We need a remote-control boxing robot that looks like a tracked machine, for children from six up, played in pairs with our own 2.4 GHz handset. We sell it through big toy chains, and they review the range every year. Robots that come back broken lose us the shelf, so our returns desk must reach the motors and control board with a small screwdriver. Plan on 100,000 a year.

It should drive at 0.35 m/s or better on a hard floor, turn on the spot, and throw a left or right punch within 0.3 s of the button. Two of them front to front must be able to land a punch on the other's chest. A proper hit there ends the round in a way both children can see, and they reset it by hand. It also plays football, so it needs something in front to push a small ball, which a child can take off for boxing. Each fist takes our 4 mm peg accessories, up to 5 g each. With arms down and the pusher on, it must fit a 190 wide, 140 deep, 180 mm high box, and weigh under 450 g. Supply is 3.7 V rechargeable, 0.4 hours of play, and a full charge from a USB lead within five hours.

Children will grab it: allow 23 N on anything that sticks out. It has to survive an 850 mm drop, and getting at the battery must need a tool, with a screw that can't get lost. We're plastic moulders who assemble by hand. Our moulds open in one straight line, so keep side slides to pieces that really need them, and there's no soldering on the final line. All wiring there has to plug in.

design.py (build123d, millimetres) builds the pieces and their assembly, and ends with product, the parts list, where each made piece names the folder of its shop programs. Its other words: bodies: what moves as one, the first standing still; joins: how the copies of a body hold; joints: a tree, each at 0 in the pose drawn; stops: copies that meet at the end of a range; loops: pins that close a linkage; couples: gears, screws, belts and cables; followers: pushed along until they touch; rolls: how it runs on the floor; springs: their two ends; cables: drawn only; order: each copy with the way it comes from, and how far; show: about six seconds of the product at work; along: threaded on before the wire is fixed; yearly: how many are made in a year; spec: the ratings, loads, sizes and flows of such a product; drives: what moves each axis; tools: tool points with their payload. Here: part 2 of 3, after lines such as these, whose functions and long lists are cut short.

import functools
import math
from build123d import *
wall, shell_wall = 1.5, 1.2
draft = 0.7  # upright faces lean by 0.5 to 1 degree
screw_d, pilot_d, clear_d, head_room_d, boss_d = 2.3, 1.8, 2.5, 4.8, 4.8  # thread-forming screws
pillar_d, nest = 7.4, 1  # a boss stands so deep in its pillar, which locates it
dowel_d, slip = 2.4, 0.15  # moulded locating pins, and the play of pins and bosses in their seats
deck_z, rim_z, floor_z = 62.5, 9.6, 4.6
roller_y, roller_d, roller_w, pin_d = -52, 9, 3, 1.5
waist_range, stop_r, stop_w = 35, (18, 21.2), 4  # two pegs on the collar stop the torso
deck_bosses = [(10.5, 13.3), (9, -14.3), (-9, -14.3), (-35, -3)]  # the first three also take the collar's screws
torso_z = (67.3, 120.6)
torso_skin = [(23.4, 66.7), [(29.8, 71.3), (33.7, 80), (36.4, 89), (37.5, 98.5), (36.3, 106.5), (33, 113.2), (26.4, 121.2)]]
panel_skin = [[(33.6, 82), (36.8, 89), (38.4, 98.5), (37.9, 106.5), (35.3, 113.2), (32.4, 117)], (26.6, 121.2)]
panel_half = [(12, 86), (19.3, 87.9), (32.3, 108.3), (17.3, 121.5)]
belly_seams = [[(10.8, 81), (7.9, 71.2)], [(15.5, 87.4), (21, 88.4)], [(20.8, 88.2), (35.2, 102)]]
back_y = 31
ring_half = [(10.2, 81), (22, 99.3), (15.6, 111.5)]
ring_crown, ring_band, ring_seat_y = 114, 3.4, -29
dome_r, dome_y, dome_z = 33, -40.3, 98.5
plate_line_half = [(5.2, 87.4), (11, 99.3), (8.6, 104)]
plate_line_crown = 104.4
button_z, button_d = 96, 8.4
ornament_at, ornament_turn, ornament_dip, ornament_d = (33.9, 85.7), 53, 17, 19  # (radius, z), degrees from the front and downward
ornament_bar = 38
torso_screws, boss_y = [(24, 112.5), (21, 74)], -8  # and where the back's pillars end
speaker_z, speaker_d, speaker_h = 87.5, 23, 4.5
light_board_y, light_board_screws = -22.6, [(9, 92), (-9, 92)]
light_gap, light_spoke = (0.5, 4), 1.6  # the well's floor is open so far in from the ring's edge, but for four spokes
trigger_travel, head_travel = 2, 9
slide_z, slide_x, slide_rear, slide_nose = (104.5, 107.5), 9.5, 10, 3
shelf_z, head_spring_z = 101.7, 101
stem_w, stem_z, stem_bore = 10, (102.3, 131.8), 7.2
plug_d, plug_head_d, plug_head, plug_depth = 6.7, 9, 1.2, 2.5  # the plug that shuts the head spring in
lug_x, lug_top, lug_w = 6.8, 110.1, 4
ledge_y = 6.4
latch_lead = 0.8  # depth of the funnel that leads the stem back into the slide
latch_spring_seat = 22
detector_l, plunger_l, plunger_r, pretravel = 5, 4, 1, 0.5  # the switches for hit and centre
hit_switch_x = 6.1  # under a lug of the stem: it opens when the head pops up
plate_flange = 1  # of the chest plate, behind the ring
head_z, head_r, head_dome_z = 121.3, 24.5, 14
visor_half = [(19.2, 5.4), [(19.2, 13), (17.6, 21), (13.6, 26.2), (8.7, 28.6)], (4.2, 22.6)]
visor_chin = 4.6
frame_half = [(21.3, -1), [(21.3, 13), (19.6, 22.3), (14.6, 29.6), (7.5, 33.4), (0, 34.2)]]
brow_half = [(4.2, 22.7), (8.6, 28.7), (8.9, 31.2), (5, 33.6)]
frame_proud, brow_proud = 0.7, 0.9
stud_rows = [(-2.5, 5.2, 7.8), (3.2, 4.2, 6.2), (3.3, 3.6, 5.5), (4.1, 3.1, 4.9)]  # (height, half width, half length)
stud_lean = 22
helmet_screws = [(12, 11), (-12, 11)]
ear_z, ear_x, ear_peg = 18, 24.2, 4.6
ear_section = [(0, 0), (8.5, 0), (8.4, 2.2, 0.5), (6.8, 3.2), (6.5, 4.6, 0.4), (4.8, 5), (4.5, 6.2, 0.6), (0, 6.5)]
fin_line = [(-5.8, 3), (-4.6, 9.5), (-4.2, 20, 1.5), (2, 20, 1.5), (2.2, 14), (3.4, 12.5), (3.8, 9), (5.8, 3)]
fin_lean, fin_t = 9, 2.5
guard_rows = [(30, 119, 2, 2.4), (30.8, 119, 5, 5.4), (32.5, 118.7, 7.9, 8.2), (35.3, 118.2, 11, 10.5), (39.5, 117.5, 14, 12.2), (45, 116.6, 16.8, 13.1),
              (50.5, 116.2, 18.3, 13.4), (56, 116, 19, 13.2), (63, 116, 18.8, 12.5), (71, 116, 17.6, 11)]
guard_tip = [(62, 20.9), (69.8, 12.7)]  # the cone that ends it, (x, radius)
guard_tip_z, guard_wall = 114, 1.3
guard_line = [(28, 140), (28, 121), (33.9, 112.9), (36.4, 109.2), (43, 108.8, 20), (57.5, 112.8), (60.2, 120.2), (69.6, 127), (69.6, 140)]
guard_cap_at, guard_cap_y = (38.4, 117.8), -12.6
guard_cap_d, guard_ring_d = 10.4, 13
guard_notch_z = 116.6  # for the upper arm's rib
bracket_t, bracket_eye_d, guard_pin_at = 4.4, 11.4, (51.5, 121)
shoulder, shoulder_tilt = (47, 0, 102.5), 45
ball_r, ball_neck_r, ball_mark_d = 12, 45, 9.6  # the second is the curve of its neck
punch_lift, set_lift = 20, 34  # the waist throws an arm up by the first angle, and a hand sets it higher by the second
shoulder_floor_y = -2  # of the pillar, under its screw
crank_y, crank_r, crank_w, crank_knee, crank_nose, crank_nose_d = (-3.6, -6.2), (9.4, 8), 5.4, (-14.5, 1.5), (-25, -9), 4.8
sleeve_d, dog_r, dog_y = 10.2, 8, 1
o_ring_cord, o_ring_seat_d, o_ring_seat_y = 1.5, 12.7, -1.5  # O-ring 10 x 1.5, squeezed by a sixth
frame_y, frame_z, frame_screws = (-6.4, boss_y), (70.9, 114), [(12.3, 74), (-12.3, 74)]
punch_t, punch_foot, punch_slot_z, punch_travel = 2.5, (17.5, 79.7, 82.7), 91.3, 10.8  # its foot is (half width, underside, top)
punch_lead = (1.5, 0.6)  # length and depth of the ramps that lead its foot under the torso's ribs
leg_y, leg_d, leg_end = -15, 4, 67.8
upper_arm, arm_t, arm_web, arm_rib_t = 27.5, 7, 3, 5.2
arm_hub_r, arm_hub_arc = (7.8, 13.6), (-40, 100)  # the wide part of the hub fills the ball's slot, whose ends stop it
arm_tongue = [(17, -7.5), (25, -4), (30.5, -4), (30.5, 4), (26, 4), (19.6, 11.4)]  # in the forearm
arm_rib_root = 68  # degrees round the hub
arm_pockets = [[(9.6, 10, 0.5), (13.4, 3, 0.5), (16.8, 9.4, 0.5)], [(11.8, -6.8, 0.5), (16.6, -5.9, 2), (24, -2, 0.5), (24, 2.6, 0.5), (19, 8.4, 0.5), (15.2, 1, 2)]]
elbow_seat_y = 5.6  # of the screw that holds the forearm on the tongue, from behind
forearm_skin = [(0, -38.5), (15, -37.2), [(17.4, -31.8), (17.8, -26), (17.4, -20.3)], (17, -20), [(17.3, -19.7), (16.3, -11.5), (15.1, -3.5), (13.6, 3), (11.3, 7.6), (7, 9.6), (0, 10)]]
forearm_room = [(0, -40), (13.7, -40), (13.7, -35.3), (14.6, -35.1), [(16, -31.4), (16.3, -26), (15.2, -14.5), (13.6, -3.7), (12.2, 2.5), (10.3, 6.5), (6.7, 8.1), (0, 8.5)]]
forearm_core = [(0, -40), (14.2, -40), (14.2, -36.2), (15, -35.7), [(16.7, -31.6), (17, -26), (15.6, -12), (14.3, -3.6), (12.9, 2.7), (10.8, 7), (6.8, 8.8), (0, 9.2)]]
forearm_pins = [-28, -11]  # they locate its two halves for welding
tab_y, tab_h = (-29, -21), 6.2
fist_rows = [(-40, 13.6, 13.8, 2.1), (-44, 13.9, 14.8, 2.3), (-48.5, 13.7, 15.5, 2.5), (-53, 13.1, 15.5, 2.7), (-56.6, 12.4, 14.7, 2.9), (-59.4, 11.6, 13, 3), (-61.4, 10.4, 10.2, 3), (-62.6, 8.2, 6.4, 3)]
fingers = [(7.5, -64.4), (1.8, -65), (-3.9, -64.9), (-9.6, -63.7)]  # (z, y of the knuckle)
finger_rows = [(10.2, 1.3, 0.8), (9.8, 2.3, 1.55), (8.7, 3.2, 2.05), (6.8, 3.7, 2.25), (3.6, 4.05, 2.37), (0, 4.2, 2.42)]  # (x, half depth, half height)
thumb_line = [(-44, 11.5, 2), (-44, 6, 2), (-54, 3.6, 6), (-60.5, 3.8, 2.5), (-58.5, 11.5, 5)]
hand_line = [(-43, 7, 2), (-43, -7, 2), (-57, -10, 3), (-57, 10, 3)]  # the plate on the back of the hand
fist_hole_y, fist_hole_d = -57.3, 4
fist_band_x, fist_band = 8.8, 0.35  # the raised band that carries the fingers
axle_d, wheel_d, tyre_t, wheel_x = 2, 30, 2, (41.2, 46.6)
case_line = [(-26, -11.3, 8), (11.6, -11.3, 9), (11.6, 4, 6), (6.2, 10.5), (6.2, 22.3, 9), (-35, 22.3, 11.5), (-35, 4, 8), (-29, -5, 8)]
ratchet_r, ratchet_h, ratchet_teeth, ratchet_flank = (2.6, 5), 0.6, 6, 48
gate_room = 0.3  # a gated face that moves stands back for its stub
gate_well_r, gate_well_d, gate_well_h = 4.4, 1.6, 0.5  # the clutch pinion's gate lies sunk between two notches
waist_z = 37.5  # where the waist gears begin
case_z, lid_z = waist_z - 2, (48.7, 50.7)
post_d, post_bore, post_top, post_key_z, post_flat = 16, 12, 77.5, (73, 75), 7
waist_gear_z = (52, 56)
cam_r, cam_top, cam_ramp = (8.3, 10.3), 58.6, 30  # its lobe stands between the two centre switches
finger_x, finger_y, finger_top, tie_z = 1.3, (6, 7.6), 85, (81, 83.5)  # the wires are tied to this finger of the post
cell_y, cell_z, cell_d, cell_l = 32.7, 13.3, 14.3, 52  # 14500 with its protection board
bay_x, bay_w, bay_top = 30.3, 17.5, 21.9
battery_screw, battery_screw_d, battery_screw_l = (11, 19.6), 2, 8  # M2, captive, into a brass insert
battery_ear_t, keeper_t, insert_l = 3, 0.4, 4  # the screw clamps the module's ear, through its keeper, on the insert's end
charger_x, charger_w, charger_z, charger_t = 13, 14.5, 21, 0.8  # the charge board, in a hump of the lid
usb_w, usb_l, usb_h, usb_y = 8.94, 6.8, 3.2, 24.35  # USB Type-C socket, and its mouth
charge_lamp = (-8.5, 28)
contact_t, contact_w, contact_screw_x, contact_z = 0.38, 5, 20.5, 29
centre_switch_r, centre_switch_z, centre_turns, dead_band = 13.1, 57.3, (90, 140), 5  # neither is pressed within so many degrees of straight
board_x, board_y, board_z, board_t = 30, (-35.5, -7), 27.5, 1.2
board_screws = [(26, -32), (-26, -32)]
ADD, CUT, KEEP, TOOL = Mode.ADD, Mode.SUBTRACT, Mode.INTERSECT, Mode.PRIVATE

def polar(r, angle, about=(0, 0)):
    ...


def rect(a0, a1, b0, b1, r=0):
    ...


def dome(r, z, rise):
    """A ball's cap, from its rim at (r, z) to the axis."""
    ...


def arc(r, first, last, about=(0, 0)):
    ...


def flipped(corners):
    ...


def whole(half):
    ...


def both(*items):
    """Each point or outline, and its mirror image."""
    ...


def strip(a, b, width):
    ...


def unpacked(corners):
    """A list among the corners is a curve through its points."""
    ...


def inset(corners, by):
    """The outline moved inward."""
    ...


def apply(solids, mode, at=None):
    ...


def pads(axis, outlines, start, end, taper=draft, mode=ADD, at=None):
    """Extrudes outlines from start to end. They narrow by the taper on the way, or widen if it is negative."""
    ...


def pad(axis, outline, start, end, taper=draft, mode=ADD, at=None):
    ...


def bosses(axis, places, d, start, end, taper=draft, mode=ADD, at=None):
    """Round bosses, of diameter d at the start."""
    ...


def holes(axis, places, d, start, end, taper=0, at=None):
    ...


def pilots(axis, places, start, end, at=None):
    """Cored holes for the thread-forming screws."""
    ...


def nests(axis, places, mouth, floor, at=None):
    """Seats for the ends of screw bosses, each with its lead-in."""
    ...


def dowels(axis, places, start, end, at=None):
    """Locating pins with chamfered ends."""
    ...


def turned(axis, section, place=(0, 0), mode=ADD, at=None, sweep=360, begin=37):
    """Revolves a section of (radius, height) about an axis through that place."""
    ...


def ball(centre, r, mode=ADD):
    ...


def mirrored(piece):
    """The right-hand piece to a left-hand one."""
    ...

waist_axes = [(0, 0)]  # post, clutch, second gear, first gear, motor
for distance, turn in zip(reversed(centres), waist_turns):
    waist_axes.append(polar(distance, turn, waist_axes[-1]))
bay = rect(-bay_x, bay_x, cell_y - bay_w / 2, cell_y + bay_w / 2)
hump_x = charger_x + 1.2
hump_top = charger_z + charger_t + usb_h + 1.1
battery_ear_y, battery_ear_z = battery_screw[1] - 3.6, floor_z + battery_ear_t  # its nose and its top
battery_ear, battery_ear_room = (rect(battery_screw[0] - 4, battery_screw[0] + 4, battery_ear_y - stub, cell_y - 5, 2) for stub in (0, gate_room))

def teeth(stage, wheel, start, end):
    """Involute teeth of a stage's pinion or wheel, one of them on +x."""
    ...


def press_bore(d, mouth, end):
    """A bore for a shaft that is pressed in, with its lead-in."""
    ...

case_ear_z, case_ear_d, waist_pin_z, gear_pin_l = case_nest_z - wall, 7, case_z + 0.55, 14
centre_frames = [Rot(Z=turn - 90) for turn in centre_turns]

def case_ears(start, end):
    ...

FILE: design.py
def make_waist_lid():
    front, back, seat = centre_switch_r, centre_switch_r + detector_l, centre_switch_z - 1.9
    with BuildPart() as part:
        pad("z", case_line, *lid_z)
        case_ears(*lid_z)
        bosses("z", [waist_axes[3]], 3.8, lid_z[0], waist_z + 7.4, 1)
        # The cradles of the centre switches
        for frame in centre_frames:
            pads("z", [rect(-2.6, -1.4, front, back + 0.5), rect(2, 3.5, front + 0.2, back + 0.5)], seat, lid_z[1] - 0.5, -0.55, at=frame)
            pad("z", [(3.05, front), (4.25, front), (4.25, back + 1.2), (-3, back + 1.2), (-3, back), (3.05, back)], centre_switch_z - 0.3, lid_z[1] - 0.5, -0.55, at=frame)
        holes("z", [(0, 0)], post_d + 0.4, *lid_z)
        holes("z", [waist_axes[1]], 15, *lid_z)
        holes("z", waist_axes[2:4], pin_d + 0.05, waist_z + 7, waist_pin_z + gear_pin_l + 0.1)
        holes("z", deck_bosses, boss_d + 0.24, *lid_z)
    return part.part


collar_top, clutch_z, clutch_shaft_d = 1.1, (7.4, 10.4), 3
clutch_step, clutch_top = waist_gear_z[0] - 0.5 - waist_z, waist_gear_z[1] + 0.4 - waist_z
gate_well_at = polar(gate_well_r, 180 / ratchet_teeth)


def ratchet(grow, mode):
    """Radial teeth on the clutch's face, whose flanks ride up under an overload."""
    foot = 0.9 + grow
    tip = foot - ratchet_h / math.tan(math.radians(ratchet_flank))
    tooth = [(-foot, clutch_z[1]), (foot, clutch_z[1]), (tip, clutch_z[1] + ratchet_h + grow), (-tip, clutch_z[1] + ratchet_h + grow)]
    apply([pad("x", tooth, ratchet_r[0] - 3 * grow, ratchet_r[1] + 3 * grow, 0, TOOL, Rot(Z=360 * k / ratchet_teeth)) for k in range(ratchet_teeth)], mode)


def make_clutch_gear():
    with BuildPart() as part:
        teeth(2, True, *clutch_z)
        ratchet(0, ADD)
        holes("z", [(0, 0)], clutch_shaft_d + 0.1, *clutch_z)
    return part.part


def make_clutch_pinion():
    with BuildPart() as part:
        bosses("z", [(0, 0)], 11.6, clutch_step, clutch_z[1], 1)
        teeth(3, False, clutch_step, clutch_top)
        ratchet(0.03, CUT)
        holes("z", [gate_well_at], gate_well_d, clutch_z[1], clutch_z[1] + gate_well_h, 10)
        turned("z", [(2.2, clutch_top), (2.3, clutch_z[1] + 2.2), (3.7, clutch_z[1] + 2.2), (3.8, clutch_top)], mode=CUT)
        press_bore(axle_d - 0.04, clutch_z[1], clutch_top)
    return part.part


# The pinion is pressed down to the shaft's shoulder, which sets the spring's load
clutch_shaft_line = [(0, -1.9), (0.8, -1.9), (1, -1.7), (1, -0.1), (2.5, -0.1, 0.3), (2.5, collar_top, 0.3), (clutch_shaft_d / 2, collar_top), (clutch_shaft_d / 2, clutch_z[1]),
                     (1, clutch_z[1]), (1, 22.6), (0.8, 22.8), (0, 22.8)]
clutch_knurl = (11.5, 18)


def make_clutch_shaft():
    with BuildPart() as part:
        turned("z", clutch_shaft_line)
    return part.part


# At each end of the dead band, a ramp of the cam holds one centre switch at its switching point
ramp_offset = (centre_switch_r - plunger_l + pretravel + plunger_r) * math.cos(math.radians(cam_ramp)) - plunger_r
lobe_turn, lobe_reach = sum(centre_turns) / 2, (centre_turns[1] - centre_turns[0]) / 2 - dead_band
ramp_foot, ramp_top = (lobe_reach + cam_ramp - math.degrees(math.acos(ramp_offset / r)) for r in cam_r)
cam_line = [arc(cam_r[1], lobe_turn - ramp_top, lobe_turn + ramp_top), arc(cam_r[0], lobe_turn + ramp_foot, lobe_turn + 360 - ramp_foot)]


def make_waist_post():
    low, high = waist_gear_z
    with BuildPart() as part:
        bosses("z", [(0, 0)], post_d, low, waist_z - 0.15, 0.55)
        teeth(3, True, low, high)
        bosses("z", [(0, 0)], post_d, high, post_top, 0.55)
        pad("z", cam_line, high, cam_top)
        pad("z", rect(-finger_x, finger_x, *finger_y), post_top, finger_top, 0.55)
        pads("x", both(rect(post_flat, 10, post_key_z[0] - 0.1, post_key_z[1] + 0.1)), -9, 9, 0, CUT)
        holes("z", [(0, 0)], post_bore + 0.8, waist_z - 0.15, post_top, draft)
    return part.part


# ================================================================ Battery module

case_half = cell_l / 2 + 1.4
case_top = cell_z + cell_d / 2 + 0.3
end_slots = both(rect(cell_l / 2 - 1, bay_x, cell_y - 3.2, cell_y + 3.2))


def make_battery_case():
    with BuildPart() as part:
        pads("z", [inset(bay, 0.15), battery_ear], floor_z, floor_z + 1.2, 0)
        pad("z", battery_ear, floor_z + 1.2, battery_ear_z)
        pad("z", rect(-case_half, case_half, cell_y - 8.58, cell_y + 8.58), floor_z + 1.2, case_top, 0.55)
        pad("z", rect(-cell_l / 2 - 0.2, cell_l / 2 + 0.2, cell_y - 7.42, cell_y + 7.42), case_top, cell_z - cell_d / 2, 0.55, CUT)
        pads("z", end_slots, case_top, 8, 0.55, CUT)
        holes("z", [battery_screw], battery_screw_d + 0.3, floor_z, battery_ear_z)
    return part.part


hump_line = rect(-hump_x, hump_x, cell_y - 8.4, cell_y + 8.4)
charger_line = rect(-charger_x, charger_x, cell_y - charger_w / 2, cell_y + charger_w / 2)


def make_battery_lid():
    roof = hump_top - 1
    with BuildPart() as part:
        pad("z", rect(-case_half + 0.15, case_half - 0.15, cell_y - 8.4, cell_y + 8.4), case_top, case_top + 1, 0.55)
        pad("z", hump_line, case_top, hump_top, 0.55)
        pads("z", both(*[rect(hump_x, cell_l / 2 + 0.1, cell_y + s * 6.35, cell_y + s * 7.38) for s in (1, -1)]), case_top, case_top - 1.5, 2)
        pads("z", end_slots, case_top, case_top + 1, 0, CUT)
        # The charge board's pocket and ledges, the notch for its socket and the hole over its lamp
        pad("z", inset(charger_line, -0.1), case_top, roof, 0.55, CUT)
        pads("z", both(*[rect(charger_x - 1.2, charger_x + 0.5, cell_y + s * 4 - 0.5, cell_y + s * 4 + 0.5) for s in (1, -1)]), charger_z + charger_t, roof + 0.5, -0.55)
        pad("z", rect(-usb_w / 2 - 0.12, usb_w / 2 + 0.12, usb_y - 1, usb_y + 2), case_top, roof, 0.55, CUT)
        holes("z", [charge_lamp], 1.6, roof, hump_top)
    return part.part


contact_r, contact_bends, contact_leg, contact_tip, contact_back = 0.8, (-99, 42), 14.3, 3.2, 3.5


def contact_path(foot, lift):
    """The leaf's side as (x, z) from its screw, at so much above its underside."""
    at, heading, path = (-contact_back, 0), 0, []
    beside = lambda p, turn: polar(lift, turn + 90, p)
    path.append(beside(at, heading))
    for run, bend in zip((contact_back + foot, contact_leg), contact_bends):
        at, side = polar(run, heading, at), math.copysign(90, bend)
        r = contact_r + (contact_t if bend > 0 else 0)
        centre = polar(r, heading + side, at)
        path.append([beside(polar(r, heading + bend * k / 2 - side, centre), heading + bend * k / 2) for k in range(3)])
        at, heading = polar(r, heading + bend - side, centre), heading + bend
    return path + [beside(polar(contact_tip, heading, at), heading)], centre[0] - r


contact_foot = cell_l / 2 - contact_screw_x - contact_path(0, 0)[1]  # so that its knee lies on the cell


def make_contact():
    under, over = contact_path(contact_foot, 0)[0], contact_path(contact_foot, contact_t)[0]
    with BuildPart() as part:
        pad("y", under + [c[::-1] if isinstance(c, list) else c for c in over[::-1]], -contact_w / 2, contact_w / 2, 0)
        holes("z", [(0, 0)], clear_d, -1, 1)
    return part.part


# ================================================================ Boards

# Side-entry sockets: pitch, length, height, body beyond the end pins, and pins behind the mouth
PH, PICO = (2, 7.6, 4.8, 1.95, 6.25), (1.25, 5.5, 3.5, 1.5, 4.45)  # JST PH and Molex PicoBlade
sockets = {  # mouth, bearing, pins, series. Those at the sides are plugged through the shell's windows
    "J1": (10.3, board_y[1], 90, 4, PH), "J2": (board_x, -23.5, 0, 2, PH), "J3": (-board_x, -23.5, 180, 2, PH), "J4": (-board_x, -13.5, 180, 5, PH),
    "J5": (board_x, -13.5, 0, 6, PICO), "J7": (19.5, board_y[1], 90, 2, PH),
}
# The one list of what each pin carries, for the boards and the wires alike
socket_nets = {"J1": ["CELL", "CELL", "GND", "GND"], "J2": ["LA", "LB"], "J3": ["RA", "RB"], "J4": ["WA", "WB", "LEFT", "GND", "RIGHT"],
               "J5": ["LIGHT", "VBAT", "VOICE", "VBAT", "HIT", "GND"], "J7": ["ON", "GND"]}
light_nets, light_socket_at, light_socket_h = ["LIGHT", "VBAT"], (12, 102), 4.7  # an upright PicoBlade socket behind the light board
light_pins = [(light_socket_at[0] + s * PICO[0] / 2, light_socket_at[1]) for s in (1, -1)]
aerial_at, charger_pads = (-19, -33), [(10, cell_y + 4.5), (-10, cell_y + 4.5)]  # the charger's are plus, minus
ring_line = [ring_half[0], ring_half[1], [ring_half[2], (0, ring_crown), flipped(ring_half)[0]], *flipped(ring_half)[1:]]
light_board_line = whole([(11, 79.5), (23, 99.3), (16.5, 112.5), (7, 115)])
light_board_slot = rect(-5.2, 5.2, slide_z[0] - 0.7, slide_z[1] + 0.7, 1)
board_hole_d = 2.7


def make_main_board():
    with BuildPart() as part:
        pad("z", rect(-board_x, board_x, *board_y), 0, board_t, 0)
        holes("z", board_screws, board_hole_d, 0, board_t)
    return part.part


def make_light_board():
    with BuildPart() as part:
        pad("z", light_board_line, 0, board_t, 0)
        pad("z", light_board_slot, 0, board_t, 0, CUT)
        holes("z", light_board_screws, board_hole_d, 0, board_t)
    return part.part


def make_charge_board():
    with BuildPart() as part:
        pad("z", charger_line, 0, charger_t, 0)
    return part.part


# ================================================================ Torso

shoulder_frame = Pos(shoulder) * Rot(Y=shoulder_tilt)
shoulder_frames = [shoulder_frame, Pos(-shoulder[0], *shoulder[1:]) * Rot(Y=-shoulder_tilt)]
shoulder_at = shoulder[::2]
ornament_frames = [Rot(Z=side * ornament_turn) * Pos(0, -ornament_at[0], ornament_at[1]) * Rot(X=90 + ornament_dip) for side in (1, -1)]
chest_floor_y, nose_y = ring_seat_y + 1.4, -36
bracket_neck = strip(torso_screws[0], guard_cap_at, 6)
hub_first, hub_last = (turn - shoulder_tilt for turn in arm_hub_arc)  # from the horizontal, with the arm down
arm_slot_y, crank_seat_y = arm_t / 2 + 0.12, crank_y[1] - 0.15
punch_y = (frame_y[1] - 0.1, frame_y[1] - 0.1 - punch_t)


def skin(section, way, thick=0):
    """Half of a turned body, or the room behind walls so thick: the front for way -1, the back for 1."""
    points = unpacked(section)
    closed = inset([(-thick, points[0][1]), *section, (-thick, points[-1][1])], thick)
    closed = [(0, closed[0][1]), *closed[1:-1], (0, closed[-1][1])]
    return turned("z", closed, mode=TOOL, sweep=180, begin=0 if way > 0 else 180)


def shoulder_ball(way, side, thick=0, mode=ADD):
    """Half of a shoulder's ball, with its neck."""
    x, r = shoulder[0], ball_r - thick
    neck = arc(ball_neck_r - thick, -20, 0, (ball_r - ball_neck_r, x))
    section = [[(0, neck[0][1])], neck, arc(r, 0, 90, (0, x))]
    foot, neck, cap = ([(round(a, 9), side * b) for a, b in run] for run in section)
    return turned("x", [*foot, neck, cap], (0, shoulder[2]), mode, sweep=180, begin=-90 * way)


@functools.cache
def torso_body(way, thick=0):
    with BuildPart() as part:
        add(skin(torso_skin, way, thick))
        if way < 0 and not thick:
            with BuildPart():
                add(skin(panel_skin, way))
                pad("y", whole(panel_half), -8, -45, 1, KEEP)
        pad("y", rect(-60, 60, torso_z[0] + thick, torso_z[1] - thick), 0, -50 if way < 0 else back_y - thick, 0.55, KEEP)
        for frame in ornament_frames if way < 0 else []:
            bosses("z", [(0, 0)], ornament_d + 12 * thick + 0.2, -thick, 2, -65, CUT, frame)
        for side in (1, -1):
            shoulder_ball(way, side, thick)
    return part.part


def thrust_ribs(way):
    """Crossed ribs in each ball, between which hub and crank turn."""
    (x, z), face = shoulder_at, arm_slot_y if way > 0 else crank_seat_y
    pads("y", both(rect(x - 8, x + ball_r, z - 0.55, z + 0.55), rect(x - 0.55, x + 0.55, z - ball_r, z + ball_r)), face, way * ball_r, -0.52)


def post_key():
    """The solid to cut away for the seat that keys a piece to the post's flats."""
    with BuildPart() as key:
        bosses("z", [(0, 0)], post_d - 0.3, post_key_z[0] - 1, post_key_z[1] + 1, 0)
        pad("z", rect(-20, 20, -post_flat - 0.05, post_flat + 0.05), 70, 90, 0, KEEP)
    return key.part


def torso_openings(way):
    """Notches in the seam for neck, arms and guards."""
    gap = stem_w / 2 + 0.2
    pad("y", rect(-gap, gap, torso_z[1] - 2, torso_z[1] + 1), -way, way * gap, 1, CUT)
    first, last = hub_first - 0.3, hub_last + punch_lift + set_lift + 0.3
    slot = [arc(ball_r + 2.5, first, last, shoulder_at), arc(arm_hub_r[0], last, first, shoulder_at)]
    pads("y", both(slot), 0, way * arm_slot_y, mode=CUT)
    with BuildPart() as notches:
        pads("y", both(inset(bracket_neck, -0.1)), 0, way * (bracket_t / 2 + 0.05), 1)
        bosses("y", both(torso_screws[0]), bracket_eye_d + 0.3, 0, way * (bracket_t / 2 + 0.05), 1)
        holes("y", both(torso_screws[0]), pillar_d + 0.2 if way > 0 else 1, 0, way * 3)
    add(notches.part, mode=CUT)


def make_torso_front():
    with BuildPart() as part:
        # Bosses, and the ribs that back the frame and keep the punch slide's foot on it
        thrust_ribs(-1)
        bosses("y", both(*torso_screws), boss_d, boss_y + nest, -40, -0.52)
        bosses("y", both(shoulder_at), boss_d - 0.05, shoulder_floor_y, -ball_r, -0.52)
        x, z = torso_screws[0]
        pads("y", both(rect(x - 6, x, z - 0.55, z + 0.55)), frame_y[1], -40, -0.52)
        pads("y", both(rect(punch_foot[0] - 2.6, punch_foot[0] - 1.5, punch_foot[1] - 3, punch_foot[2] - 0.5)), punch_y[1] - 0.15, -40, -0.52)
        pad("y", inset(ring_line, -wall), chest_floor_y, -42, -draft)
        add(torso_body(-1, wall / 2), mode=KEEP)
        add(torso_body(-1) - torso_body(-1, wall))
        # Seams on the belly and flanks, and the circle on each ball
        with BuildPart(mode=CUT):
            pads("y", both(*[strip(a, b, 0.5) for a, b in belly_seams]), -12, -40, 0)
            add(torso_body(-1, 0.3), mode=CUT)
        r = ball_mark_d / 2
        for place in both(shoulder_at):
            turned("y", [(r - 0.5, -ball_r), (r, 0.25 - math.sqrt(ball_r ** 2 - r ** 2)), (r + 0.5, -ball_r)], place, CUT)
        # The well for ring and chest plate
        pad("y", inset(ring_line, -0.05), ring_seat_y, -45, -draft, CUT)
        bosses("y", light_board_screws, boss_d, light_board_y, chest_floor_y - 0.5, -draft)
        pilots("y", light_board_screws, light_board_y, ring_seat_y + 0.4)
        with BuildPart(mode=CUT):
            pad("y", inset(ring_line, light_gap[0]), ring_seat_y - 1, chest_floor_y, 0)
            spokes = [rect(-light_spoke / 2, light_spoke / 2, 70, 120), rect(-30, 30, ring_half[1][1] - light_spoke / 2, ring_half[1][1] + light_spoke / 2)]
            pads("y", [inset(ring_line, light_gap[1]), *spokes], ring_seat_y - 2, chest_floor_y + 1, 0, CUT)
        pad("y", rect(-slide_nose - 0.2, slide_nose + 0.2, slide_z[0] - 0.2, slide_z[1] + 0.2), ring_seat_y - 1, chest_floor_y + 1, 0, CUT)
        for frame in ornament_key_frames:
            pad("z", inset(ornament_key, -0.05), 1, -wall - 0.3, 0, CUT, frame)
        pilots("y", both(*torso_screws), boss_y + nest, boss_y - 11)
        pilots("y", both(shoulder_at), shoulder_floor_y, 1.2 - ball_r)
        holes("z", [(0, 0)], 2 * stop_r[1] + 1, torso_z[0] - 1, torso_z[0] + wall + 0.5)  # round the collar's pegs and fork
        torso_openings(-1)
    return part.part


ornament_key, ornament_key_turn = rect(-3.5, 3.5, -4, -2), -12.4
ornament_key_frames = [frame * Rot(Z=side * ornament_key_turn) for frame, side in zip(ornament_frames, (1, -1))]
grille = [polar(r, 360 * k / n + 30, (0, speaker_z)) for r, n in ((0, 1), (3.8, 6), (7.6, 12)) for k in range(n)]

def make_torso_back():
    low, high = slide_z[0] - 0.25, slide_z[1] + 0.25
    with BuildPart() as part:
        thrust_ribs(1)
        bosses("y", both(*torso_screws), pillar_d, boss_y, 40, -0.52)
        bosses("y", both(shoulder_at), pillar_d, crank_seat_y, ball_r, -draft)
        pads("y", both(strip(torso_screws[0], shoulder_at, 1.4)), arm_slot_y, 40, -0.52)  # it ties each shoulder's pillar to the torso's
        bosses("y", frame_screws, boss_d, frame_y[0], 40, -0.52)
        pad("y", rect(-torso_screws[1][0], torso_screws[1][0], *post_key_z), 0, 40, -0.52)
        # Shelf and guides for neck and latch, the latch spring's seat and the hit switch's corner
        pad("y", rect(-slide_x - 1.6, slide_x + 1.6, shelf_z - 2, shelf_z), 0, 40, -0.52)
        pad("y", rect(-5.4, hit_switch_x + 3, shelf_z - 2, shelf_z), 0, -3)
        guide = [(7.9, shelf_z - 1), (slide_x + 1.6, shelf_z - 1), (slide_x + 1.6, high + 1.3), (7.9, high + 1.3), (7.9, high), (slide_x + 0.25, high), (slide_x + 0.25, low), (7.9, low)]
        pads("y", both(guide), 0, 40, -0.52)
        pads("y", both(rect(stem_w / 2 + 0.3, stem_w / 2 + 1.5, slide_z[1] + 0.5, torso_z[1])), lug_w / 2 + 0.2, 40, -0.52)
        pads("y", both(rect(6, 8.3, high + 0.4, high + 1.3)), lug_w / 2 + 0.2, 40, -0.52)
        bosses("y", [(0, sum(slide_z) / 2)], 4.5, latch_spring_seat, 40, -0.52)
        bosses("y", [(0, sum(slide_z) / 2)], 3.5, latch_spring_seat, latch_spring_seat - 2.5, 5)
        pad("y", rect(hit_switch_x + 3.05, hit_switch_x + 4.25, shelf_z - 6, shelf_z - 1), 0, 40, -0.52)
        bosses("y", [(0, speaker_z)], speaker_d + 2.6, back_y - wall - 2, back_y, -draft)
        holes("y", [(0, speaker_z)], speaker_d + 0.3, 20, back_y - wall)
        with BuildPart(mode=KEEP):
            add(torso_body(1, wall / 2))
            pad("y", rect(-53, 53, 70, 118), 0, -10, 0)
        add(torso_body(1) - torso_body(1, wall))
        pad("y", rect(hit_switch_x - 1.25, hit_switch_x + 1.25, shelf_z - 2.1, shelf_z + 0.1), -3, 1.25, 0.52, CUT)  # for the hit switch's plunger
        pad("z", [(-3.5, -6), (3.5, -6), [(3.3, 0), (0, 3.3), (-3.3, 0)]], head_spring_z, shelf_z + 1, 0, CUT)
        for places, mouth, floor in ((both(*torso_screws), boss_y, boss_y + nest), (both(shoulder_at), crank_seat_y, shoulder_floor_y)):
            nests("y", places, mouth, floor)
            holes("y", places, clear_d, floor, floor + 2)
            holes("y", places, head_room_d, floor + 2, 40, -0.52)
        pilots("y", frame_screws, frame_y[0], 14)
        holes("y", grille, 1.6, back_y + 1, back_y - 2)
        # The post's seats, and the slots whose ends stop the waist on the collar's pegs
        inner, outer = (polar(stop_w / 2, waist_range + 90, polar(r, waist_range)) for r in (stop_r[0] - 0.5, stop_r[1] + 0.5))
        rim = math.hypot(*outer)
        pads("z", both([(inner[0] - 0.2, 0), [(rim, 0), polar(rim, waist_range / 2), outer], inner]), torso_z[0] - 1, torso_z[0] + wall + 0.3, 0, CUT)
        holes("z", [(0, 0)], post_d - 0.15, torso_z[0] - 1, torso_z[0] + 3)
        add(post_key(), mode=CUT)
        torso_openings(1)
    return part.part


def chest_dome(thick=0, mode=ADD):
    return turned("y", [(0, dome_y + thick + 20), [(*polar(dome_r - thick, a, (0, dome_y + dome_r)),) for a in (-25, -60, -90)]], (0, dome_z), mode)


def make_light_ring():
    with BuildPart() as part:
        pad("y", ring_line, ring_seat_y, -45)
        chest_dome(0, KEEP)
        pad("y", inset(ring_line, ring_band), ring_seat_y - 20, ring_seat_y + 1, -0.52, CUT)
        pad("y", inset(ring_line, ring_band - 1.3), ring_seat_y - trigger_travel - plate_flange - 0.2, ring_seat_y + 1, -draft, CUT)
    return part.part


plate_foot_z = ring_half[0][1] + ring_band - 1 + gate_room


def make_chest_plate():
    edge = inset(ring_line, ring_band + 0.3)
    skirt_y = ring_seat_y - trigger_travel
    line = [*plate_line_half[:2], [plate_line_half[2], (0, plate_line_crown), flipped(plate_line_half)[0]], *flipped(plate_line_half)[1:]]
    with BuildPart() as part:
        pad("y", edge, skirt_y, -45)
        chest_dome(-0.3, KEEP)
        with BuildPart(mode=CUT):
            pad("y", line, -36, -42, 0)
            pad("y", inset(line, 1), -35, -43, 0, CUT)
            chest_dome(0.15, CUT)
        # The flange that the ring keeps in, and the inside with the socket for the latch slide
        pad("y", inset(ring_line, ring_band - 1), skirt_y, skirt_y - plate_flange, 0)
        pad("y", rect(-ring_half[0][0], ring_half[0][0], ring_half[0][1], plate_foot_z), skirt_y, skirt_y - plate_flange, 0, CUT)
        with BuildPart(mode=CUT):
            pad("y", inset(edge, 1.3), skirt_y, -45)
            chest_dome(1.5, KEEP)
            pad("y", rect(-slide_nose - 1.3, slide_nose + 1.3, slide_z[0] - 1.3, 112), skirt_y, -45, -draft, CUT)
            bosses("y", [(0, button_z)], button_d + 2.6, dome_y + 2.6, -45, -draft, CUT)
        pad("y", inset(rect(-slide_nose, slide_nose, *slide_z), -0.1), skirt_y, nose_y, 0, CUT)
        holes("y", [(0, button_z)], button_d + 0.5, -45, dome_y + 1.2)
        holes("y", [(0, button_z)], 3, -45, dome_y + 3)
    return part.part


def make_chest_button():
    with BuildPart() as part:
        turned("z", [(0, -2.4), (1.2, -2.4), (1.45, -2), (1.45, 0), (button_d / 2, 0), dome(button_d / 2 - 0.05, 1.2, 1)])
    return part.part


def make_ornament_left():
    r = ornament_d / 2
    with BuildPart() as part:
        turned("z", [(0, 0), (r, 0), (r - 0.1, 0.7), (r - 2, 2.6, 0.4), (r - 2.8, 2.6, 0.3), dome(r - 3.2, 1.4, 1)])
        with BuildPart():
            pad("z", rect(-r + 2.6, r - 2.6, -1, 1), 1, 4, 6, at=Rot(Z=90 - ornament_bar))
            ball((0, 0, -24.6), 28, KEEP)
        pad("z", ornament_key, 0, -wall, 2, at=Rot(Z=ornament_key_turn))
    return part.part


def make_ornament_right():
    return mirrored(make_ornament_left())


# ================================================================ Head


@functools.cache
def head_body(way, thick=0):
    """Half of the helmet's skin, moved in by so much."""
    r = head_r - thick
    with BuildPart() as part:
        turned("z", [(0, -1), (r, -1), [(r, head_dome_z), polar(r, 45, (0, head_dome_z)), (0, head_dome_z + r)]], sweep=180, begin=0 if way > 0 else 180)
        pad("y", rect(-40, 40, min(max(thick, 0), wall), 60), 0, 40 * way, 0.55, KEEP)
    return part.part


visor_line = [[flipped(visor_half)[-1], (0, visor_chin), visor_half[0]], *visor_half[1:], *flipped(visor_half)[:-1]]
visor_sunk = 0.5


def helmet_half(way):
    """The shell with its studs, the ears' seats and the neck's socket."""
    add(head_body(way))
    for side in (1, -1):
        frame = Pos(0, 0, head_dome_z) * Rot(Y=side * stud_lean) * Pos(0, 0, head_r - 1.6)
        with BuildPart() as stud:
            add(Solid.make_loft([Wire([Edge.make_ellipse(long, wide, Plane((0, 0, z), (0, 1, 0), (0, 0, 1)))]) for z, wide, long in stud_rows], ruled=True))
            pad("y", rect(-8, 8, -4, stud_rows[-1][0] - 0.02), 0, 10 * way, 2, KEEP)
        add(frame * stud.part)
        holes("x", [(0, ear_z)], 17.4, side * ear_x, side * 30, -20)
    add(head_body(way, wall), mode=CUT)
    # the ribs over and behind the neck stem, and the seats of the ears' pegs
    with BuildPart() as ribs:
        if way > 0:
            pad("y", rect(-3.5, 3.5, stem_z[1] + plug_head - head_z + 0.05, stem_z[1] + plug_head - head_z + 1.9), 0, 30, -0.52)
            pad("y", rect(-0.6, 0.6, 1, stem_z[1] + plug_head - head_z + 1), stem_w / 2 + 0.1, 30, -0.52)
        pads("y", both(rect(ear_x - 4.2, 30, ear_z - ear_peg / 2 - 1.3, ear_z + ear_peg / 2 + 1.3)), 0, 15 * way, -0.52)
        add(head_body(way, 0.9), mode=KEEP)
    add(ribs.part)
    pads("y", both(rect(15, 30, ear_z - ear_peg / 2 - 0.05, ear_z + ear_peg / 2 + 0.05)), 0, way * (ear_peg / 2 + 0.05), 0, CUT)
    pad("y", rect(-stem_w / 2 - 0.1, stem_w / 2 + 0.1, -1, 3), -way, way * (stem_w / 2 + 0.05), 0.55, CUT)


def make_helmet_front():
    with BuildPart() as part:
        with BuildPart():
            add(head_body(-1, -frame_proud))
            pad("y", [*frame_half[:1], frame_half[1] + flipped(frame_half[1])[1:], *flipped(frame_half[:1])], -6, -30, 1, KEEP)
        with BuildPart():
            ball((0, -brow_proud, head_dome_z - brow_proud), head_r + brow_proud)
            pad("y", whole(brow_half), -10, -30, 1, KEEP)
            pad("x", [(0, 0), (-21.6, 22), (-25, 26.3), (-30, 40), (0, 40)], -20, 20, 0, KEEP)
        helmet_half(-1)
        # The visor's bed
        with BuildPart():
            add(head_body(-1, 1))
            add(head_body(-1, visor_sunk + wall + 1.2), mode=CUT)
            pad("y", rect(-head_r, head_r, 1, 32), -9, -30, -1, KEEP)
        with BuildPart(mode=CUT):
            pad("y", visor_line, -8, -30, -1)
            add(head_body(-1, visor_sunk + wall), mode=CUT)
        pad("y", inset(visor_line, 1.4), -4, -30, -1, CUT)
    return part.part


def make_helmet_back():
    with BuildPart() as part:
        helmet_half(1)
        with BuildPart():
            bosses("y", helmet_screws, pillar_d, boss_y, 30, -0.52)
            bosses("z", [(0, 0)], 2 * head_r - wall, 0, 30, 0, KEEP)
        nests("y", helmet_screws, boss_y, boss_y + nest)
        holes("y", helmet_screws, head_room_d, boss_y + nest + 2, 30, -0.52)
        holes("y", helmet_screws, clear_d, boss_y, 0)
    return part.part


def make_visor():
    with BuildPart() as part:
        bosses("y", helmet_screws, boss_d, boss_y + nest, -30, -0.52)
        add(head_body(-1, 1.2), mode=KEEP)
        with BuildPart():
            add(head_body(-1, visor_sunk))
            add(head_body(-1, visor_sunk + wall), mode=CUT)
            pad("y", inset(visor_line, 0.05), -8, -30, -0.7, KEEP)
        pilots("y", helmet_screws, boss_y + nest, boss_y - 10)
    return part.part


fin_frame = Pos(0, 0, 4) * Rot(Y=-fin_lean) * Pos(0, 0, -4)


def make_ear_left():
    with BuildPart() as part:
        turned("x", ear_section)
        with BuildPart():
            pad("x", fin_line, 0, fin_t, 4, at=fin_frame)
            pad("x", rect(-2.1, 0.1, 10, 17.5, 0.8), fin_t + 1, fin_t - 0.8, 3, CUT, fin_frame)
            pad("x", rect(-10, 10, 0, 8.8), -3, 0, 0, CUT)
        # A square peg and the coring round it
        holes("x", [(0, 0)], 10, 0, 3.4, 8)
        pad("x", rect(-ear_peg / 2, ear_peg / 2, -ear_peg / 2, ear_peg / 2), 0, 3.5, -draft)
        pad("x", rect(-ear_peg / 2, ear_peg / 2, -ear_peg / 2, ear_peg / 2), 0, -4, 0.52)
        holes("x", [(0, 0)], 2.2, -4, 5, 0.52)
    return part.part


def make_ear_right():
    return mirrored(make_ear_left())


# ================================================================ Shoulder guards


@functools.cache
def guard_body(way, thick=0):
    """Half of a guard, or the room behind walls so thick."""
    def section(x, z, high, deep):
        bow = Edge.make_ellipse(high - thick, deep - thick + 0.4, Plane((x, -0.4 * way, z), (0, 0, 1), (-way, 0, 0)), 0, 180)
        return Wire([bow, Edge.make_line(bow @ 1, bow @ 0)])
    (x0, r0), (x1, r1) = guard_tip
    rows = [(x + thick * max(0, 1 - (x - 30) / 9), z, high + thick * max(0, 0.8 - (x - 30) / 7), deep + thick * max(0, 0.8 - (x - 30) / 7)) for x, z, high, deep in guard_rows]
    with BuildPart() as part:
        add(Solid.make_loft([section(*row) for row in rows]))
        turned("x", [(0, 20), (r0 + 3 * (r0 - r1) - thick * 1.4, 20), (r0 + 3 * (r0 - r1) - thick * 1.4, x0 - 3 * (x1 - x0)), (r1 - thick * 1.4, x1), (0, x1)], (0, guard_tip_z), KEEP, begin=270)
        pad("y", inset(guard_line, thick), -0.2 * way if thick else 0, 20 * way, 1, KEEP)
    return part.part


def guard_half(way):
    add(guard_body(way))
    if way < 0:
        bosses("y", [guard_cap_at], guard_ring_d + 0.1, -5, guard_cap_y)
    add(guard_body(way, guard_wall), mode=CUT)


def guard_clearances(way):
    """Room for the ball, the upper arm and the bracket."""
    shoulder_ball(way, 1, -0.3, CUT)
    holes("y", [shoulder_at], 2 * arm_hub_r[1] + 0.6, 0, way * (arm_t / 2 + 0.3), 1)
    pad("x", rect(-arm_rib_t / 2 - 0.3, arm_rib_t / 2 + 0.3, 105, guard_notch_z, 0.4), shoulder[0] + 5, 62, 0, CUT)
    pads("y", [inset(bracket_neck, -0.1), rect(31, guard_cap_at[0], 110, 115.5)], 0, way * bracket_t / 2, 1, CUT)


guard_nest_y = bracket_t / 2 + nest


def make_guard_front_left():
    with BuildPart() as part:
        bosses("y", [guard_pin_at], dowel_d + 1, -bracket_t / 2, -20, -draft)
        add(guard_body(-1, wall / 2), mode=KEEP)
        with BuildPart():
            guard_half(-1)
        # The cap's seat, and the boss and pin that pass through the bracket into the back half
        bosses("y", [guard_cap_at], guard_cap_d + 2, guard_cap_y + 4.2, guard_cap_y + 0.5, 0)
        bosses("y", [guard_cap_at], boss_d + 1.6, -bracket_t / 2, guard_cap_y + 3, -draft)
        guard_clearances(-1)
        bosses("y", [guard_cap_at], boss_d, -bracket_t / 2, guard_nest_y - 0.1, 0.52)
        dowels("y", [guard_pin_at], -bracket_t / 2, bracket_t / 2 + 2.5)
        holes("y", [guard_cap_at], guard_cap_d, guard_cap_y - 2, guard_cap_y + 2.8)
        pilots("y", [guard_cap_at], guard_nest_y, guard_cap_y + 3.7)
    return part.part


def make_guard_back_left():
    with BuildPart() as part:
        bosses("y", [guard_cap_at], pillar_d, bracket_t / 2, 20, -0.52)
        bosses("y", [guard_pin_at], boss_d, bracket_t / 2, 20, -draft)
        add(guard_body(1, wall / 2), mode=KEEP)
        with BuildPart():
            guard_half(1)
        guard_clearances(1)
        nests("y", [guard_cap_at], bracket_t / 2, guard_nest_y)
        holes("y", [guard_cap_at], head_room_d, guard_nest_y + wall, 20, -draft)
        holes("y", [guard_cap_at], clear_d, 0, 6)
        holes("y", [guard_pin_at], dowel_d + slip, 0, 10.5)
    return part.part


def make_bracket():
    """Hangs a guard on the torso's upper pillar."""
    with BuildPart() as part:
        for way in (1, -1):
            pads("y", [bracket_neck, strip(guard_cap_at, guard_pin_at, 4)], 0, way * bracket_t / 2, 1)
            bosses("y", [torso_screws[0]], bracket_eye_d, 0, way * bracket_t / 2, 1)
            bosses("y", [guard_cap_at], pillar_d, 0, way * bracket_t / 2, 1)
            bosses("y", [guard_pin_at], boss_d + 0.4, 0, way * bracket_t / 2, 1)
        holes("y", [torso_screws[0]], pillar_d + 0.3, -3, 3)
        holes("y", [guard_cap_at], boss_d + slip, -3, 3)
        holes("y", [guard_pin_at], dowel_d + slip, -3, 3)
    return part.part


def make_guard_front_right():
    return mirrored(make_guard_front_left())


def make_guard_back_right():
    return mirrored(make_guard_back_left())


def make_guard_cap():
    r = guard_cap_d / 2 - 0.05
    with BuildPart() as part:
        turned("z", [(r - 1.3, 0), (r - 0.3, 0), (r, 0.4), (r, 2.9), (2.2, 4.4), (0, 4.6), (0, 3), (r - 1.35, 1.9)])
    return part.part


# ================================================================ Arms, about the shoulder


arm_line = [polar(arm_hub_r[1], arm_hub_arc[0]), *arm_tongue, arc(arm_hub_r[1], arm_rib_root, arm_hub_arc[1]), arc(arm_hub_r[0], arm_hub_arc[1], arm_hub_arc[0] + 360)]
forearm_skin_r = 14.3  # where the upper arm enters it


def make_upper_arm_left():
    """Its hub turns on the crank's sleeve, braked by an O-ring."""
    first, last = arm_hub_arc[0] + 13, arm_hub_arc[1] - 11
    with BuildPart() as part:
        for way in (1, -1):
            pad("y", arm_line, 0, way * arm_t / 2, 0.55)
            pads("y", [*arm_pockets, [arc(arm_hub_r[1] - 2, first, last), arc(arm_hub_r[0], last, first)]], way * arm_t / 2, way * arm_web / 2, 0, CUT)
            with BuildPart(mode=CUT):
                pad("y", rect(4, 20, 7, 15), way * arm_t / 2, way * arm_rib_t / 2, 0)
                holes("y", [(0, 0)], 2 * arm_hub_r[1] + 0.1, -arm_t, arm_t)
                holes("y", [(upper_arm, 0)], 2 * forearm_skin_r, -arm_t, arm_t)
        pilots("y", [(upper_arm, 0)], arm_t / 2, -arm_t / 2)
        seat, bore = o_ring_seat_d / 2, sleeve_d / 2 + 0.1
        turned("y", [(0, -arm_t / 2), (seat + 0.3, -arm_t / 2), (seat, 0.4 - arm_t / 2), (seat, o_ring_seat_y), (bore, o_ring_seat_y), (bore, arm_t / 2), (0, arm_t / 2)], mode=CUT)
    return part.part


def make_upper_arm_right():
    return mirrored(make_upper_arm_left())


# ---- Forearm and fist, about the elbow, which is rigid


def forearm_body(section, way, mode):
    return turned("y", section, mode=mode, sweep=180, begin=-90 if way > 0 else 90)


slot_line = [(0, 0), arm_line[0], *arm_tongue[:2], (40, arm_tongue[2][1]), (40, arm_tongue[3][1]), *arm_tongue[4:], polar(arm_hub_r[1], arm_rib_root)]
tab_window = [(14.75, 4), (14.6, 14), (11.5, 16), (6, 10.5)]


def forearm_half(way):
    """The shell."""
    side, end = arm_t / 2, arm_tongue[2][0] - upper_arm
    ribs = [rect(-20, 20, -0.6, 0.6), rect(-0.6, 0.6, forearm_pins[1], side), rect(-end - 0.6, end + 0.6, side, elbow_seat_y), rect(-end - 0.6, end + 0.6, -side - 1.4, -side)]
    pads("z", ribs, 0, way * 20, -0.52)
    bosses("z", [(0, y) for y in forearm_pins], boss_d if way > 0 else dowel_d + 1, 0, way * 20, -draft)
    forearm_body(forearm_core, way, KEEP)
    add(forearm_body(forearm_skin, way, TOOL) - forearm_body(forearm_room, way, TOOL))
    with BuildPart() as slot:
        pad("z", rect(-22, end + 0.15, -side - 0.11, side + 0.11), 0, way * 12.5, 0.52)
        pad("y", inset(slot_line, -0.05), -arm_t, arm_t, 0, KEEP, Pos(X=-upper_arm))
    add(slot.part, mode=CUT)
    holes("y", [(0, 0)], clear_d, side, elbow_seat_y)
    holes("y", [(0, 0)], head_room_d, elbow_seat_y, 12)


def make_forearm_outer_left():
    with BuildPart() as part:
        forearm_half(1)
        holes("z", [(0, y) for y in forearm_pins], dowel_d + slip, 0, 13, 0.55)
        with BuildPart(mode=CUT):
            pad("y", tab_window, tab_y[0] - 1, tab_y[1] + 1, 0)
            pad("z", rect(0, 20, tab_y[0] - 0.25, tab_y[1] + 0.25), 0, 20, 0.55, KEEP)
    return part.part


def make_forearm_inner_left():
    with BuildPart() as part:
        forearm_half(-1)
        dowels("z", [(0, y) for y in forearm_pins], 0, 2.5)
    return part.part


def make_forearm_outer_right():
    return mirrored(make_forearm_outer_left())


def make_forearm_inner_right():
    return mirrored(make_forearm_inner_left())


def fist_section(y, wide, high, full):
    def point(turn):
        c, s = math.cos(turn), math.sin(turn)
        r = (abs(c / wide) ** full + abs(s / high) ** full) ** (-1 / full)
        return Vector(r * c, y, r * s)
    return Wire([Edge.make_spline([point(math.tau * (k - 6) / 24) for k in range(24)], periodic=True, parameters=list(range(25)))])


wrist_y = -33.3
fist_room = [(0, wrist_y + 1), (12.35, wrist_y + 1), (12.2, -44), (11.4, -53, 8), (9, -60.6, 3), (0, -61.2)]


def make_fist_left():
    with BuildPart() as part:
        add(Solid.make_loft([fist_section(*row) for row in fist_rows]))
        with BuildPart():
            add(Solid.make_loft([fist_section(y - fist_band, wide + fist_band, high + fist_band, full) for y, wide, high, full in fist_rows]))
            for way in (1, -1):
                pad("x", rect(-70, fist_rows[0][0], -20, 20), way * fist_band_x, way * 20, 0, CUT)
        for z, y in fingers:
            add(Solid.make_loft([Wire([Edge.make_ellipse(deep, high, Plane((x, y + finger_rows[-1][1], z), (0, 1, 0), (1, 0, 0)))]) for x, deep, high in finger_rows + flipped(finger_rows)[1:]]))
        with BuildPart() as thumb:
            pad("x", thumb_line, -6, -14.2, 1.5)
            fillet(thumb.edges().group_by(Axis.X)[0], 1.4)
        with BuildPart() as hand:
            pad("x", hand_line, 9, 14.3, 2)
            fillet(hand.edges().group_by(Axis.X)[-1], 1.2)
        # Cuff
        turned("y", [(0, -41.5), (13.4, -41.5), (14.4, -40.3, 0.6), (14.4, -37.5), (13.6, -37.3), (13.6, -35.15), (14.5, -34.95), (15, wrist_y - 0.2), (0, wrist_y)])
        turned("y", fist_room, mode=CUT)
        holes("x", [(fist_hole_y, 0)], fist_hole_d, -16, -8)
        # The tab that shows in the forearm's window
        pad("y", rect(12.5, 14.4, -tab_h / 2 + 0.1, tab_h / 2 - 0.1), wrist_y - 1, tab_y[1] - 0.1, 0.55)
        with BuildPart():
            pad("x", rect(*tab_y, -tab_h / 2, tab_h / 2, 0.5), 13.5, 19, 1)
            turned("y", [(0, tab_y[0] - 1), (17.6, tab_y[0] - 1), (17.3, tab_y[1] + 1), (0, tab_y[1] + 1)], mode=KEEP, begin=200)
    return part.part


def make_fist_right():
    return mirrored(make_fist_left())


# ================================================================ Cranks, punch slide, latch and neck
# The collar's fork holds the slide's leg while the torso turns, so the slide runs toward the advancing shoulder.
# Its slanted end pushes that crank's nose down, and the arm flies up; the other arm stays on its stop.

nose_r = crank_nose_d / 2
nose_rest = (shoulder_at[0] + crank_nose[0], shoulder_at[1] + crank_nose[1])
nose_thrown = polar(math.hypot(*crank_nose), math.degrees(math.atan2(*crank_nose[::-1])) + punch_lift, shoulder_at)
punch_slant = math.atan2(punch_travel - (nose_thrown[0] - nose_rest[0]), nose_rest[1] - nose_thrown[1])
rail_z = (punch_foot[1] - 0.1, nose_rest[1] + nose_r)  # the upper rail is also the cranks' rest


def make_crank_left():
    """About the shoulder. Its dog lifts the upper arm, and ends the arm's travel on the sleeve."""
    back, front = crank_y
    end, r = arm_t / 2 - 0.05, sleeve_d / 2
    first, last = hub_last + set_lift + 0.2, hub_first + 360 - 0.2
    with BuildPart() as part:
        turned("y", [(0, front), (crank_r[1], front), (crank_r[0], back - 0.4), (crank_r[0], back), (r + 0.03, back), (r - 0.03, end - 0.5), (r - 0.4, end), (0, end)])
        pads("y", [strip((0, 0), crank_knee, crank_w), strip(crank_knee, crank_nose, crank_w)], back, front, 0)
        bosses("y", [crank_knee, crank_nose], crank_w + 0.4, back, front, 0)
        bosses("y", [crank_nose], crank_nose_d + 0.04, front, punch_y[1], 0.52)
        pad("y", [arc(crank_r[0] - 0.05, first, last), arc(dog_r, last, first)], back, dog_y, 0.55)
        holes("y", [(0, 0)], pillar_d + 0.2, front, end, -draft)
        holes("y", [crank_nose], 2, back, punch_y[1] + 1.2, 0.55)
    return part.part


def make_crank_right():
    return mirrored(make_crank_left())


def make_punch_slide():
    wide, foot, step = punch_foot
    top = rail_z[1] - 0.1
    slant = lambda z: (nose_rest[0] - (nose_r + 0.03) / math.cos(punch_slant) + (z - nose_rest[1]) * math.tan(punch_slant), z)
    slot_x, slot_r = punch_travel + boss_d / 2, boss_d / 2 + 0.2
    with BuildPart() as part:
        pad("y", whole([(wide, foot, 0.6), (wide, step, 0.6), (*slant(step), 0.6), (*slant(top), 0.4)]), *punch_y, 0)
        pad("y", rect(-slot_x, slot_x, punch_slot_z - slot_r, punch_slot_z + slot_r, slot_r - 0.3), *punch_y, 0, CUT)
        ramp = [(wide - punch_lead[0], punch_y[1]), (wide, punch_y[1]), (wide, punch_y[1] + punch_lead[1])]
        pads("z", both(ramp), foot, step, 0, CUT)
        pad("y", rect(-leg_d, leg_d, foot, step), punch_y[1], leg_y - leg_d / 2 - 0.3, 0.55)
        r = leg_d / 2
        turned("z", [(0, leg_end), (r - 0.4, leg_end), (r, leg_end + 0.4), (r, foot + 1), (0, foot + 1)], (0, leg_y))
    return part.part


frame_stop_z, frame_wide, frame_ear_d = nose_thrown[1] - nose_r, 28.5, 10.2
frame_line_half = [(15.5, frame_z[0], 2), (15.5, rail_z[0] - 1.4), (frame_wide, rail_z[0] - 1.4), (frame_wide, frame_stop_z), (nose_rest[0] - nose_r - 0.5, frame_stop_z, 2),
                   (nose_rest[0] - nose_r - 0.5, rail_z[1]), (25, rail_z[1]), (25, rail_z[1] + 1.4), (10, rail_z[1] + 4), (10, slide_z[1] + 2), (5, frame_z[1], 1)]


def make_torso_frame():
    """Clamps the torso's back to the post, shuts in cranks, latch and neck, and guides the punch slide."""
    back, front = frame_y
    with BuildPart() as part:
        pads("y", [whole(frame_line_half), *both(strip((8, slide_z[0] - 2), torso_screws[0], 8))], back, front)
        bosses("y", both(torso_screws[0]), frame_ear_d, back, front, 0)
        pads("y", [rect(-frame_wide, frame_wide, rail_z[0] - 1.4, rail_z[0]), rect(-25, 25, rail_z[1], rail_z[1] + 1.4)], back, punch_y[1])
        bosses("y", [(0, punch_slot_z)], boss_d, front, punch_y[1] - 0.15, 0)
        bosses("y", [(0, punch_slot_z)], boss_d, back, back + 2.5, 0)
        # The strap round the post
        pad("y", rect(-9, 9, frame_z[0], rail_z[0] - 1.4), back, back + 2.9, 0)
        with BuildPart():
            bosses("z", [(0, 0)], post_d + 2.8, frame_z[0], rail_z[0] - 1.4, 0)
            pad("y", rect(-9, 9, 60, 90), front, -12, 0, KEEP)
        holes("z", [(0, 0)], post_d - 0.2, frame_z[0], post_key_z[0])
        holes("z", [(0, 0)], post_d - 0.2, post_key_z[1], rail_z[0] - 1.4)
        add(post_key(), mode=CUT)
        # Ribs that guide the neck stem, the lip that closes the head spring's seat, and the latch slide's window
        pads("y", both(rect(3, 4.4, shelf_z - 1.4, frame_z[1])), back, -stem_w / 2 - 0.2, 0)
        pad("y", rect(-3.2, 3.2, shelf_z - 1.4, shelf_z - 0.1), back, -3.45, 0)
        pad("y", rect(-7.75, 7.75, slide_z[0] - 0.25, slide_z[1] + 0.25), -4, front, 0, CUT)
        holes("y", both(torso_screws[0]), pillar_d + 0.15, back, front)
        holes("y", frame_screws, clear_d, back, front)
        pilots("y", [(0, punch_slot_z)], punch_y[1] - 0.15, back + 2.5)
    return part.part


def make_latch_slide():
    low, high = slide_z
    lug_y, stem_y = (-size / 2 - trigger_travel - 0.4 for size in (lug_w, stem_w))
    window = whole([(lug_x + 0.3, stem_w / 2 + 0.2, 0.5), (lug_x + 0.3, lug_y, 0.5), (stem_w / 2 + 0.3, lug_y), (stem_w / 2 + 0.3, stem_y, 0.3)])
    half = [(slide_x, slide_rear), (slide_x, frame_y[0]), (7.5, frame_y[0]), (7.5, -9.5, 1), (4.5, -12.5, 2), (4.5, chest_floor_y + 1.5), (slide_nose, chest_floor_y + 0.3),
            (slide_nose, nose_y + 0.8), (slide_nose - 0.6, nose_y)]
    with BuildPart() as part:
        pad("z", whole(half), low, high, 0)
        pad("z", window, low, high, 0, CUT)
        pad("z", window, high - latch_lead, high, -30, CUT)
        pad("z", rect(-2.4, 2.4, -25, -12, 1), low, low + 1.6, 2, CUT)
        turned("y", [(0, slide_rear - 1), (1.45, slide_rear - 1), (1.45, slide_rear + 2), (1, slide_rear + 2.6), (0, slide_rear + 2.6)], (0, (low + high) / 2))
    return part.part


def make_neck_stem():
    low, high = stem_z
    flange_z = head_z + wall + 0.06
    with BuildPart() as part:
        for way in (1, -1):
            pad("y", rect(-stem_w / 2, stem_w / 2, low, high), 0, way * stem_w / 2, 0.55)
            pad("y", rect(-lug_x, lug_x, low, lug_top), 0, way * lug_w / 2, 0.55)
            pad("y", rect(-7, 7, flange_z, flange_z + wall), 0, way * 4, 0.55)
        pad("x", [(4, low + 0.1), (stem_w / 2, low + 0.1), (ledge_y, slide_z[0] - 0.4), (ledge_y, slide_z[0]), (4, slide_z[0])], -3, 3, 0)
        holes("z", [(0, 0)], stem_bore, low, high - plug_depth, 0.55)
        press_bore(plug_d - 0.06, high, high - plug_depth)
    return part.part


def make_spring_plug():
    """It is pressed into the stem over the head spring, once the torso is shut; the helmet's rib lies on it."""
    r = plug_d / 2
    with BuildPart() as part:
        turned("z", [(0, -plug_depth - 1.5), (2.1, -plug_depth - 1.5), (2.6, -plug_depth), (r - 0.2, -plug_depth), (r, 0.3 - plug_depth), (r, 0), (plug_head_d / 2, 0), (plug_head_d / 2, plug_head),
                     (1.9, plug_head), (1.6, -plug_depth), (0, -plug_depth)])
    return part.part


# ================================================================ Springs: (wire, outside, active coils, free length, fitted length)

springs = {
    "Latch spring": (0.35, 4.4, 8, 15, latch_spring_seat - slide_rear),
    "Head spring": (0.4, 6.3, 22, 45, stem_z[1] - plug_depth - head_spring_z),
    "Clutch spring": (0.4, 4.6, 4, 10.4, clutch_z[0] - collar_top),
}


def coil(name):
    wire, outside, _, _, length = springs[name]
    with BuildPart() as part:
        with BuildSketch():
            Circle(outside / 2)
            Circle(outside / 2 - wire, mode=CUT)
        extrude(amount=length)
    return part.part


def make_latch_spring():
    return coil("Latch spring")


def make_head_spring():
    return coil("Head spring")


def make_clutch_spring():
    return coil("Clutch spring")


# ================================================================ Bought parts


def make_screw(length):
    r = screw_d / 2
    with BuildPart() as part:
        turned("z", [(0, -length), (0.23, -length), (r, 1.84 - length), (r, 0), (2.2, 0), (2.2, 1.1), (1.45, 1.9), (0, 1.9)])
        pads("z", [rect(-1.1, 1.1, -0.25, 0.25), rect(-0.25, 0.25, -1.1, 1.1)], 2, 0.9, 0, CUT)
    return part.part


def make_ring(bore, outside, thick):
    """A washer or an insert, on z = 0."""
    with BuildPart() as part:
        turned("z", rect(bore / 2, outside / 2, 0, thick))
    return part.part

def make_insert():
    with BuildPart() as part:
        turned("z", rect(battery_screw_d / 2, battery_screw_d / 2 + 0.5, -insert_l, 0))
    return part.part


def make_battery_screw():
    r, tip = battery_screw_d / 2, -battery_screw_l
    with BuildPart() as part:
        turned("z", [(0, tip), (r - 0.24, tip), (r, tip + 0.24), (r, 0), (2 * r, 0), (2 * r, 0.72), (1.2 * r, 1.6), (0, 1.6)])
        pads("z", [rect(-1, 1, -0.22, 0.22), rect(-0.22, 0.22, -1, 1)], 2, 0.8, 0, CUT)
    return part.part


def make_friction_ring():
    with BuildPart() as part:
        Torus(5 + o_ring_cord / 2, o_ring_cord / 2)
    return part.part
